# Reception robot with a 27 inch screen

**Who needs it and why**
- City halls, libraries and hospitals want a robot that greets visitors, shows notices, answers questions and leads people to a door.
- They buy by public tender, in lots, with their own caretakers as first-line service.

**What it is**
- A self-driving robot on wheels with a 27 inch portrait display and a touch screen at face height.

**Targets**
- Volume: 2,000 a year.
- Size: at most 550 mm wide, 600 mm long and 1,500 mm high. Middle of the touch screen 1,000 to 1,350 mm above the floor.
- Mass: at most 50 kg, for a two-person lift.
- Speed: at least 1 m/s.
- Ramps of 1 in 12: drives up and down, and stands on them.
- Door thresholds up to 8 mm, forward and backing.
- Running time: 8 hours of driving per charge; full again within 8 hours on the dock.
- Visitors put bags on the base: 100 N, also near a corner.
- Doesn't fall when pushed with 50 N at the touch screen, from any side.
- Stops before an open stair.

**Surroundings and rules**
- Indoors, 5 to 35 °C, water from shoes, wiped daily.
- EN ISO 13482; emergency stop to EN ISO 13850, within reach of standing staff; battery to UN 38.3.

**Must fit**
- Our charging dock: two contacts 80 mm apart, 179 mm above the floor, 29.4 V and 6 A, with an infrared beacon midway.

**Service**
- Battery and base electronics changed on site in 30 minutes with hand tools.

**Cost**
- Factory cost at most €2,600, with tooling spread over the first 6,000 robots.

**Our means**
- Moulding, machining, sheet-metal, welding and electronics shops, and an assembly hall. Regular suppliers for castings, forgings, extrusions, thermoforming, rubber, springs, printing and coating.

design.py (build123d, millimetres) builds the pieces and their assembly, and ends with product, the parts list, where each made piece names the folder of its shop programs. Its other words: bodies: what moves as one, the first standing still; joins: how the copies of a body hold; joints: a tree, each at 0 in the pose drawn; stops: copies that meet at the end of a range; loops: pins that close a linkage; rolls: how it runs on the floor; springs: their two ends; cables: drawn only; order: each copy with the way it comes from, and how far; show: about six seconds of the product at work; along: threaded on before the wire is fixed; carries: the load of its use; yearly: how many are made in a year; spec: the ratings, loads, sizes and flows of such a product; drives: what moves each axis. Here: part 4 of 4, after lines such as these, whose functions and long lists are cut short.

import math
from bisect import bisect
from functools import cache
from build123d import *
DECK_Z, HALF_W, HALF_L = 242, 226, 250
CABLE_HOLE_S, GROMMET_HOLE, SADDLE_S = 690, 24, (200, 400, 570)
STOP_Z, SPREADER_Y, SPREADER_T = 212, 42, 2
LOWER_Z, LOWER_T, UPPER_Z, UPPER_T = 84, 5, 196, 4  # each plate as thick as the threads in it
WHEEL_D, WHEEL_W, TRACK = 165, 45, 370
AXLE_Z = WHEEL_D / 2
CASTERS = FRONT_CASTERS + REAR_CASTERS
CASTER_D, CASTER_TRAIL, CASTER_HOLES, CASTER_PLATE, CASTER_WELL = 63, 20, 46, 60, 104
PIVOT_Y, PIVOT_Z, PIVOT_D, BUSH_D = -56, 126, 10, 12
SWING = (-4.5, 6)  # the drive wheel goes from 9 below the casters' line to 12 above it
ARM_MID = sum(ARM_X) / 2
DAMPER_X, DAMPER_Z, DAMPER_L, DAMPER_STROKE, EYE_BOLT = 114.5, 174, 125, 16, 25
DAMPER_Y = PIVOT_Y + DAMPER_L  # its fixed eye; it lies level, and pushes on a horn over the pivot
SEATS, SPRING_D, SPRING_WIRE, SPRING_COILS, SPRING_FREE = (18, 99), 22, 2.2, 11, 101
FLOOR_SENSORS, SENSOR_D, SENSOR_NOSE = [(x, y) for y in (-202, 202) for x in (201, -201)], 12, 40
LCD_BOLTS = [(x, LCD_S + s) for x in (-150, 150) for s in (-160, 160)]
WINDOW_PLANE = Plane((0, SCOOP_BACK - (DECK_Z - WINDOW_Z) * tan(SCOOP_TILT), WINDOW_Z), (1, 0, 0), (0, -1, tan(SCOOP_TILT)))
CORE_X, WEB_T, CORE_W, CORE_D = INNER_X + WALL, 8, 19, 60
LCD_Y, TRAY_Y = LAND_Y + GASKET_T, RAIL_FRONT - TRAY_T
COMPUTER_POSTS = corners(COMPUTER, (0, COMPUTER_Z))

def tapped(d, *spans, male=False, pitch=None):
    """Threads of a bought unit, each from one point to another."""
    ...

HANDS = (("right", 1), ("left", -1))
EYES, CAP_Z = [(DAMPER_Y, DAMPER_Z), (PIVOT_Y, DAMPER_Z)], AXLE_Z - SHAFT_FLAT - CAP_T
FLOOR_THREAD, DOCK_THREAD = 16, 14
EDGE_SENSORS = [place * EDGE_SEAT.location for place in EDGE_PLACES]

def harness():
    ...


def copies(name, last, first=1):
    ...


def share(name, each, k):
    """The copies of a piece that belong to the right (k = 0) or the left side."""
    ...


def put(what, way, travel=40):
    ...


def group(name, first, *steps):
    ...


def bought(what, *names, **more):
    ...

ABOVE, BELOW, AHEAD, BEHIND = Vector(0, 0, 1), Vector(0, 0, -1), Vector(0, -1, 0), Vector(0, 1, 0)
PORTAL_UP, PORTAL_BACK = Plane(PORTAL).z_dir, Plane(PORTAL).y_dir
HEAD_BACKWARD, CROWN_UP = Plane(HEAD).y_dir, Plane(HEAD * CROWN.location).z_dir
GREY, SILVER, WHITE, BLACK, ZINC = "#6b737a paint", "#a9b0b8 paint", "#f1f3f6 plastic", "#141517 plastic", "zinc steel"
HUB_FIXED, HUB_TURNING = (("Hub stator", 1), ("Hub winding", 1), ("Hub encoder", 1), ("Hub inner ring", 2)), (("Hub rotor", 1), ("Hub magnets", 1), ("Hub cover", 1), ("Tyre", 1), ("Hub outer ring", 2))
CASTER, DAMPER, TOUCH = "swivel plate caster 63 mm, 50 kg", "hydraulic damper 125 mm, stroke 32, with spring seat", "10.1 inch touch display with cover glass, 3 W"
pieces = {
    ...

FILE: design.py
    **bought("time-of-flight range sensor 5 V 0.35 W, 2 m, 100 Hz, M12 x 1", "Edge sensor", finish=BLACK, grams=8, threads=tapped(SENSOR_D, ((0, 0, 0), (0, 0, -FLOOR_THREAD)), male=True, pitch=1)),
    **bought("keyed 16-way wire-to-wire connector, 5 A a pin, on an adhesive base", "Neck connector", finish=BLACK, material="PA6", grams=9),
    **bought("keyed 16-way wire-to-wire connector, 5 A a pin, with a screw flange", "Foot connector", finish=BLACK, material="PA6", grams=10),
    **bought("twin cable saddle 50 mm for an M4 screw", "Cable saddle", finish=BLACK, material="PA6"),
    **bought("crimp ring terminal M6, 1.5 mm2", "Ring lug", finish="tin", material="copper"),
    **bought("DIN 6796 conical washer M6, drawn flat as tightened", "Lug washer", finish="steel", material="steel"),
    **bought("27 inch LCD module 12 V 28 W", "Display panel", finish="#dfeaf7 plastic", grams=3300, threads=tapped(4, *(((x, TRAY_Y, s), (x, TRAY_Y - 8, s)) for x, s in LCD_BOLTS))),
    **bought("toughened glass 398 x 618 x 3", "Display glass", finish="clear", material="glass"),
    **bought("LCD controller and media board 12 V 4 W", "Media board", finish="green plastic", grams=110),
    **bought(TOUCH, "Head glass", finish="#08090a plastic", material="glass"), **bought(TOUCH, "Head panel", finish="steel", grams=190),
    **bought("eight-core Android computer board 12 V 10 W with 4G and Wi-Fi", "Computer", finish="green plastic", grams=130,
             threads=tapped(3, *(((x, SPREADER_Y, z), (x, SPREADER_Y - 7, z)) for x, z in COMPUTER_POSTS))),
    **bought("thermal pad 38 x 28 x 2", "Thermal pad", finish="grey rubber", material="silicone"),
    **bought("infrared camera module 5 V", "Ceiling camera", finish=BLACK, grams=4), **bought("camera module 5 V", "Face camera", finish=BLACK, grams=3),
    **bought("box speaker 4 ohm 3 W", "Speaker", finish=BLACK, grams=35), **bought("adhesive flex antenna", "Antenna", finish=BLACK, grams=1),
    **bought("22 mm latching emergency stop button, 2 NC", "Stop button", finish="red plastic", grams=35, threads=tapped(22, ((0, 0, 0), (0, 0, -14)), male=True, pitch=1)),
    **bought("panel nut M22x1", "Stop button nut", finish=BLACK, grams=2, threads=tapped(22, ((0, 0, 0), (0, 0, 5)), pitch=1)),
    **bought("countersunk thread-forming screw 3 x 12", "Front screw", finish="blackened steel", material="steel", threads=tapped(3, ((0, 0, -1.5), (0, 0, -12)), male=True, pitch=-1.3)),
    **bought("ISO7380 M3x6", "Board screw", "Lidar screw", "Camera screw", "Media screw", "Computer screw", "Microphone screw", "Lid screw", "Connector screw"),
    **bought("ISO7380 M4x6", "Mount screw", "Display screw", "Guard screw", "Edge screw"), **bought("ISO7380 M4x8", "Skirt screw", "Bottom screw", "Panel screw", "Tail screw", "Anchor screw"),
    **bought("ISO7380 M4x10", "Head screw", "Back screw", "Shoulder screw", "Saddle screw"), **bought("ISO7380 M4x20", "Fan screw"), **bought("ISO7380 M4x25", "Tray screw"),
    # The M5 and M6 screws and the axle screws come with a locking patch on the thread; it is left out
    **bought("ISO7380 M5x8", "Caster screw", "Cradle screw"), **bought("ISO7380 M5x10", "Bracket screw"), **bought("ISO7380 M5x12", "Nose screw", "Spacer screw"),
    **bought("ISO7380 M6x10", "Core screw"), **bought("ISO7380 M6x16", "Lower post screw"), **bought("ISO7380 M6x20", "Frame screw"),
    **bought("ISO4762 M5x16", "Neck screw"), **bought("ISO4762 M4x45", "Axle screw"), **bought("ISO4762 M6x16", "Foot screw"), **bought("ISO4762 M6x20", "Upper post screw"),
    **bought("ISO7380 M3x16", "Cover screw"), **bought("ISO10642 M4x10", "Trim screw"), **bought("ISO2338 4x10", "Dowel"), **bought("ISO4035 M12x1", "Sensor nut", "Edge nut"),
    **bought("TAPPING 4.2x38", "Deck screw", "Spreader screw", "Collar screw"), **bought("TAPPING 4.2x50", "Liner screw"),
    **bought("ISO7040 M6", "Pivot nut", "Foot nut"), **bought("ISO7040 M8", "Damper nut"),
    **bought("ISO4032 M6", "Contact nut", finish="nickel", material="brass"), **bought("ISO7089 M6", "Contact washer"), **bought("ISO4035 M8x1", "Socket nut"),
    **bought("STANDOFF M3x16", "Board standoff"), **bought("STANDOFF M3x10", "Media standoff", "Microphone standoff"),
    **bought("flanged brass heat-set insert M3 x 6", "Insert", finish="brass", material="brass", threads=tapped(3, ((0, 0, 0), (0, 0, -6.8)))),
    **bought("CLINCH M4", "Clinch nut", "Tray nut"), **bought("CLINCH M3", "Lid nut"),
    **bought("adhesive cable clip 14 mm", "Cable clip", "Floor clip", finish=BLACK, material="PA6"),
    **{name: {"bought": f"rubber grommet, hole {GROMMET_HOLE}, wall {wall}", "finish": "black rubber", "material": "rubber"}
       for name, wall in (("Plate grommet", LOWER_T), ("Core grommet", WEB_T))},
}

bodies = {"frame": ["Lower plate-1"]}
joints, swivels, loops, stops, springs, drives, wheels = [], [], [], [], [], [], []
joins = [
    *([name, "Upper plate-1", "press"] for name in copies("Board standoff", 16)),
    *([name, "Lower plate-1", "press"] for name in copies("Dowel", 4)),
    *([name, "Upper plate-1", "glue"] for name in copies("Cable clip", 2)),
    *([name, "Lower plate-1", "glue"] for name in copies("Floor clip", 4)),
    *([name, "Top beam-1", "glue"] for name in copies("Neck connector", 2)),
    *([name, "Display tray-1", "press"] for name in copies("Media standoff", 4) + copies("Tray nut", 6)),
    *([name, "Heat spreader-1", "press"] for name in copies("Microphone standoff", 2) + copies("Clinch nut", 4) + copies("Lid nut", 4)),
    *([name, "Battery cradle-1", "glue"] for name in copies("Battery pad", 2) + copies("Battery side pad", 4)),
    *([name, "Display tray-1", "glue"] for name in copies("Display pad", 4) + ["Glass gasket-1"]),
    *([name, "Head housing-1", "glue"] for name in copies("Speaker", 2) + copies("Antenna", 3) + copies("Ceiling pane", 3) + ["Head glass tape-1", "Face camera-1"]),
    ["Display glass-1", "Glass gasket-1", "glue"], ["Head glass-1", "Head glass tape-1", "glue"], ["Header panel-1", "Shoulder front-1", "glue"], ["Camera pane-1", "Skirt-1", "glue"],
    ["Deck sensor-1", "Upright core-2", "glue"], ["Ceiling camera-1", "Heat spreader-1", "glue"], ["Thermal pad-1", "Computer-1", "glue"],
    ["Battery liner-1", "Battery lid-1", "glue"], ["Microphone gasket-1", "Microphone board-1", "glue"], ["Power switch-1", "Rear panel-1", "snap"],
]
running_gear, anchors, portal_sides, uprights, side_covers = [], [], [], [], []
casters = [[f"Caster {part}-{k}" for part in ("plate", "fork", "wheel")] for k in range(1, 5)]
for k, ((x, y), carrier) in enumerate(zip(CASTERS, ("left arm", "right arm", "frame", "frame")), 1):
    bodies |= {f"caster fork {k}": [f"Caster fork-{k}"], f"caster wheel {k}": [f"Caster wheel-{k}"]}
    swivels += [{"name": f"swivel {k}", "type": "hinge", "on": carrier, "moves": f"caster fork {k}", "at": [x, y, LOWER_Z - 10], "axis": [0, 0, 1]},
                {"name": f"caster {k}", "type": "hinge", "on": f"caster fork {k}", "moves": f"caster wheel {k}", "at": [x, y + CASTER_TRAIL, CASTER_D / 2], "axis": [1, 0, 0]}]
    wheels.append([f"caster {k}", f"Caster wheel-{k}"])
running_gear += [put(casters[2], BELOW), put(casters[3], BELOW), put(copies("Caster screw", 8), BELOW), put(copies("Dowel", 4), ABOVE),
                 put(["Right pivot bracket-1", "Left pivot bracket-1"], ABOVE), put(copies("Bracket screw", 8), ABOVE, 70), put(copies("Buffer", 4) + copies("Floor clip", 4), ABOVE)]
for k, (name, hand) in enumerate(HANDS):
    n, out, arm, Name = k + 1, Vector(hand, 0, 0), f"{name} arm", name.capitalize()
    fixed, turning = ([copy for piece, each in parts for copy in share(piece, each, k)] for parts in (HUB_FIXED, HUB_TURNING))
    swing_arm, bushes, dowels, eyes = f"{Name} swing arm-1", [f"Bush-{n}", f"Bush-{n + 2}"], share("Dowel", 2, k + 2), [[hand * DAMPER_X, *eye] for eye in EYES]
    caster, nose, nose_screws, spacer_screws = casters[1 - k], f"Caster spacer-{2 - k}", share("Nose screw", 4, 1 - k), share("Spacer screw", 4, k)
    seats = [[hand * DAMPER_X, DAMPER_Y - seat, DAMPER_Z] for seat in SEATS]
    bodies |= {arm: [swing_arm, *bushes, *dowels, f"Axle block-{n}", f"Axle cap-{n}", *share("Axle screw", 4, k), *fixed, f"Horn bolt-{n}", f"Damper nut-{n + 2}",
                     nose, *spacer_screws, caster[0], *nose_screws],
               f"{name} wheel": turning, f"{name} damper": [f"Damper body-{n}"], f"{name} rod": [f"Damper rod-{n}", f"Damper end-{n}"]}
    joints += [
        {"name": f"{name} swing", "type": "hinge", "on": "frame", "moves": arm, "at": [hand * ARM_MID, PIVOT_Y, PIVOT_Z], "axis": [1, 0, 0], "range": list(SWING),
         "holds_by": "load"},  # the floor under its wheel and its caster sets its angle
        {"name": f"{name} wheel", "type": "hinge", "on": arm, "moves": f"{name} wheel", "at": [hand * TRACK / 2, 0, AXLE_Z], "axis": [1, 0, 0]},
        {"name": f"{name} damper", "type": "hinge", "on": "frame", "moves": f"{name} damper", "at": eyes[0], "axis": [1, 0, 0]},
        {"name": f"{name} stroke", "type": "slide", "on": f"{name} damper", "moves": f"{name} rod", "at": [hand * DAMPER_X, DAMPER_Y - sum(SEATS) / 2, DAMPER_Z], "axis": [0, -1, 0],
         "range": [-DAMPER_STROKE, DAMPER_STROKE]}]
    loops.append({"between": [f"{name} rod", arm], "at": eyes[1], "axis": [1, 0, 0]})
    stops += [{"joint": f"{name} swing", "at": at, "between": [swing_arm, buffer]} for at, buffer in zip(SWING, share("Buffer", 2, k))]
    springs.append({"copy": f"Spring-{n}", "from": [f"{name} damper", seats[0]], "to": [f"{name} rod", seats[1]]})
    drives.append({"joint": f"{name} wheel", "by": [f"Hub stator-{n}", f"Hub rotor-{n}"], "rated": 5, "peak": 12, "speed": 834})
    wheels.append([f"{name} wheel", f"Tyre-{n}"])
    joins += [[copy, swing_arm, "press"] for copy in bushes + dowels]
    joins += [[copy, f"{Name} side cover-1", "press"] for copy in share("Insert", 4, k)]  # melted in with a hot tip; their knurl, 0.4 over the hole, is left out
    running_gear += [
        group(f"{name} strut", [f"Damper body-{n}", f"Damper rod-{n}"], put(f"Spring-{n}", AHEAD, 100), put(f"Damper end-{n}", AHEAD, 20)),
        group(arm, swing_arm, put(bushes[0], out, 10), put(bushes[1], -out, 10), put(dowels, BELOW), put(nose, BELOW), put(spacer_screws, ABOVE),
              put(f"@{name} strut", ABOVE), put(f"Horn bolt-{n}", out, 45), put(f"Damper nut-{n + 2}", -out, 15)),
        put(f"@{arm}", ABOVE, 100), put(f"Pivot pin-{n}", out, 80), put(f"Pivot nut-{n}", -out, 20), put(caster, BELOW), put(nose_screws, BELOW),
        put(f"Axle block-{n}", BELOW), put(fixed + turning, BELOW, 120), put(f"Axle cap-{n}", BELOW), put(share("Axle screw", 4, k), BELOW, 50),
        put(f"Wheel guard-{n}", ABOVE, 100), put(share("Guard screw", 2, k), ABOVE)]
    anchors += [put(f"Anchor bolt-{n}", out, 45), {"put": [f"Damper nut-{n}"], "path": [list(out * -20), list(BELOW * 150)]}]
    uprights.append(group(f"{name} upright", f"Upright core-{n}", put(f"Core grommet-{n}", out, 15), put(share("Cable saddle", 3, k), out), put(share("Saddle screw", 3, k), out),
                          put(f"{Name} trim-1", -out), put(share("Trim screw", 4, k), -out), *[put("Deck sensor-1", -out, 20)] * k))
    portal_sides += [put(f"@{name} upright", out), put(share("Frame screw", 4, k), out)]
    side_covers += [put(share("Core screw", 4, k), out), group(f"{name} cover", f"{Name} side cover-1", put(share("Insert", 4, k), -out, 15)),
                    put(f"@{name} cover", out, 80), put(share("Cover screw", 4, k), -out), put(f"Tail screw-{n}", BEHIND, 50)]

# The base's leads are plugged from below, through the lower plate's hatch, before the battery shuts it; the portal's at the foot connectors, before the side covers go on;
# the head's at the neck connectors and the media board, before the display cover goes on; the rear panel's through its own opening.
order = [
    {"put": ["Lower plate-1"]}, put("Plate grommet-1", ABOVE, 15), *running_gear,
    put(copies("Post", 4), ABOVE), put(copies("Lower post screw", 4), BELOW), put(copies("Floor sensor", 4), BELOW), put(copies("Sensor nut", 4), ABOVE, 20),
    *(group(f"edge {k}", f"Edge bracket-{k}", put(f"Edge sensor-{k}", Plane(place).z_dir), put(f"Edge nut-{k}", -Plane(place).z_dir, 20)) for k, place in enumerate(EDGE_SENSORS, 1)),
    group("camera", "Camera bracket-1", put("Depth camera-1", WINDOW_PLANE.z_dir), put(copies("Camera screw", 2), -WINDOW_PLANE.z_dir, 12)),
    group("upper deck", "Upper plate-1", put(copies("Board standoff", 16), ABOVE, 20), put("@edge 1", BELOW), put("@edge 2", BELOW), put(copies("Edge screw", 4), BELOW),
          put("Slot roof-1", BELOW), put("Slot floor-1", BELOW), put(copies("Liner screw", 4), ABOVE, 60),
          put(copies("Cable clip", 2) + copies("Foot connector", 2) + copies("Damper anchor", 2), BELOW), put(copies("Anchor screw", 4) + copies("Connector screw", 4), BELOW),
          put(["Right foot-1", "Left foot-1"], ABOVE), put(copies("Foot screw", 4), ABOVE), put(copies("Foot nut", 4), BELOW),
          put(["Power board-1", "Drive board-1", "Drive board-2", "Controller board-1"], BELOW), put(copies("Board screw", 16), BELOW)),
    put("@upper deck", ABOVE, 80), put(copies("Upper post screw", 4), ABOVE), *anchors, put("@camera", ABOVE), put(copies("Mount screw", 4, 3), ABOVE),
    group("skirt", "Skirt-1", put("Camera pane-1", AHEAD)), put("@skirt", ABOVE, 320), put(copies("Skirt screw", 4), ABOVE, 90),
    {"put": ["Deck-1"], "path": [list(ABOVE * 8), list(PORTAL_UP * 150)]}, put(copies("Deck screw", 4), BELOW, 140),
    *uprights, group("portal", ["Top beam-1", *copies("Display rail", 2)], *portal_sides, put(copies("Neck connector", 2), -PORTAL_UP, 20)),
    put("@portal", PORTAL_UP, 140), *side_covers, put(copies("Front screw", 2), -PORTAL_BACK),
    group("display", "Display tray-1", put(copies("Media standoff", 4) + copies("Tray nut", 6) + copies("Display pad", 4), -PORTAL_BACK), put("Media board-1", PORTAL_BACK),
          put(copies("Media screw", 4), PORTAL_BACK), put("Display panel-1", -PORTAL_BACK, 60), put(copies("Display screw", 4), PORTAL_BACK),
          put("Glass gasket-1", -PORTAL_BACK), put("Display glass-1", -PORTAL_BACK)),
    put("@display", -PORTAL_BACK, 80), put(copies("Tray screw", 6), PORTAL_BACK),
    group("shoulder", "Shoulder front-1", put("Header panel-1", -PORTAL_BACK)), put("@shoulder", -PORTAL_BACK, 60), put(copies("Collar screw", 2), PORTAL_BACK),
    group("computer", "Computer-1", put("Thermal pad-1", HEAD_BACKWARD)),
    group("spreader", "Heat spreader-1", put(copies("Clinch nut", 4) + copies("Lid nut", 4), -HEAD_BACKWARD), put(copies("Microphone standoff", 2), -CROWN_UP, 14),
          put("Ceiling camera-1", CROWN_UP), put("Microphone board-1", CROWN_UP), put(copies("Microphone screw", 2), CROWN_UP), put("Microphone gasket-1", CROWN_UP),
          put("@computer", -HEAD_BACKWARD), put(copies("Computer screw", 4), HEAD_BACKWARD)),
    group("head cover", "Head cover-1", put("Stop button-1", HEAD_BACKWARD, 50), put("Stop button nut-1", -HEAD_BACKWARD)),
    group("head", "Head housing-1", put(copies("Ceiling pane", 3), CROWN_UP), put("Head glass tape-1", -HEAD_BACKWARD),
          put(["Head glass-1", "Head panel-1"], -HEAD_BACKWARD), put(["Face camera-1", "Antenna-3"], HEAD_BACKWARD, 60),
          put(["Speaker-1", "Antenna-1"], (-1, 0, 0), 20), put(["Speaker-2", "Antenna-2"], (1, 0, 0), 20), put("@spreader", HEAD_BACKWARD, 60), put(copies("Spreader screw", 4), HEAD_BACKWARD, 50),
          put("Head bracket-1", HEAD_BACKWARD), put(copies("Head screw", 4), HEAD_BACKWARD), put("@head cover", HEAD_BACKWARD, 110), put(copies("Lid screw", 4), HEAD_BACKWARD)),
    put("@head", PORTAL_UP, 140), put(copies("Neck screw", 4), PORTAL_BACK), put("Shoulder cover-1", PORTAL_BACK, 110), put(copies("Shoulder screw", 2), PORTAL_BACK, 60),
    put("Display cover-1", PORTAL_BACK, 100), put(copies("Back screw", 4), PORTAL_BACK),
    put("Fan-1", BELOW), put(copies("Fan screw", 4), BELOW),
    group("lidar", "Lidar mount-1", put("Lidar-1", ABOVE), put(copies("Lidar screw", 4), BELOW)), put("@lidar", BELOW, 150), put(copies("Mount screw", 2), BELOW),
    group("lid", "Battery lid-1", put("Battery liner-1", BELOW)),
    group("battery", "Battery cradle-1", put(copies("Battery pad", 2) + copies("Battery side pad", 4), ABOVE, 60), put("Battery-1", ABOVE, 60), put("@lid", ABOVE)),
    put("@battery", BELOW, 90), put(copies("Cradle screw", 4), BELOW, 60),
    group("rear panel", "Rear panel-1", put(copies("Charge contact", 2) + ["Power switch-1", "Charge socket-1", "Dock sensor-1"], BEHIND),
          put(copies("Contact washer", 2), AHEAD), put(copies("Contact nut", 2) + ["Socket nut-1", "Sensor nut-5"], AHEAD),
          put(copies("Ring lug", 2), AHEAD), put(copies("Lug washer", 2), AHEAD), put(copies("Contact nut", 4, 3), AHEAD)),
    put("@rear panel", BEHIND, 60), put(copies("Panel screw", 2), BEHIND, 50), put("Bottom tray-1", BELOW, 90), put(copies("Bottom screw", 7), BELOW, 70),
]

product = {
    "name": "Reception robot with a 27 inch screen body",
    "yearly": 2000,
    "pieces": pieces, "bodies": bodies, "joins": joins, "joints": joints + swivels, "loops": loops, "stops": stops, "springs": springs, "drives": drives,
    "rolls": {"along": [0, -1, 0], "wheels": wheels},
    # Rails, all from the 25.2 V 35 Ah pack through the 30 A fuse on the power board, each with its greatest current:
    #   motor rail, 25.2 V, 12 A rated and 27 A peak: through relay K1 to the two drive boards (5 mm leads, XT30). The controller first switches on its precharge through 47 ohm,
    #     for 0.5 s at most, and closes K1 once the rail is up. With both off the rail is dead and bleeds away; if it doesn't, K1 is welded.
    #     With the rear switch off nothing loads the motors, and the robot is pushed freely.
    #   switched rail, 25.2 V, 3 A, 5 A fuse: through the rear switch to three converters, and through the stop button to K1's coil.
    #   gate rail, 25.2 V 0.15 A, 0.5 A fuse: from the switched rail through the controller to gate drivers, Hall sensors and encoders, which so stay on in a stop.
    #   display rail, 12 V 2.7 A: up the right upright to the media board, which feeds the panel.
    #   head rail, 12 V 2 A: up the right upright and the neck to the computer.
    #   logic rail, 5 V 1.4 A: controller board, lidar, deck, floor, edge and dock sensors, and fan.
    #   charging, 29.4 V: 6 A from the two dock contacts (10 A fuse) or 4 A from the socket (7 A fuse), each through diodes that keep it dead. The controller reads both;
    #     a charger in the socket holds K1 and the precharge off.
    # Stop button: one contact drops K1 and cuts the drives; the other shuts off the controller's outputs, so that both bridges short their motors, which brake down to a creep.
    # Each hub motor: three phases (5 mm) and Hall sensors with encoder (3 mm) from its hollow shaft to its drive board, which feeds them 5 V and brakes electrically.
    # Each drive board: PWM, enable, two phase currents and position to the controller (4.5 mm). Lidar, deck, floor and edge sensors: to the controller; dock sensor: by way of the power board.
    # Up the left upright: CAN from the controller, USB from the depth camera, and the stop button's two loops. Each upright's leads part at a foot and a neck connector.
    # From the computer: video to the media board, head panel, two cameras, microphone board with the infrared lamps (5 V 0.3 A, flashed with the ceiling camera), two speakers, three antennas.
    # At the pack it takes 61 W standing and 81 W driving; nine tenths of 882 Wh last 9.8 hours of driving.
    "cables": harness(),
    "order": order,
    "show": [{"move": {"roll": 600}, "seconds": 2.5}, {"light": True, "seconds": 1}, {"move": {f"swivel {k}": 180 for k in range(1, 5)}, "seconds": 0.7},
             {"move": {"roll": 0}, "seconds": 2}],
    "carries": [{"on": ["Deck-1"], "newtons": 100}],
    "spec": {"grams": 47000, "size": [486, 534, 1326], "volts": 25.2, "watts": 81, "run_hours": 8,
             "loads": [{"on": "Deck-1", "newtons": 100, "way": [0, 0, -1], "at": [170, 195, DECK_Z]}]},
}
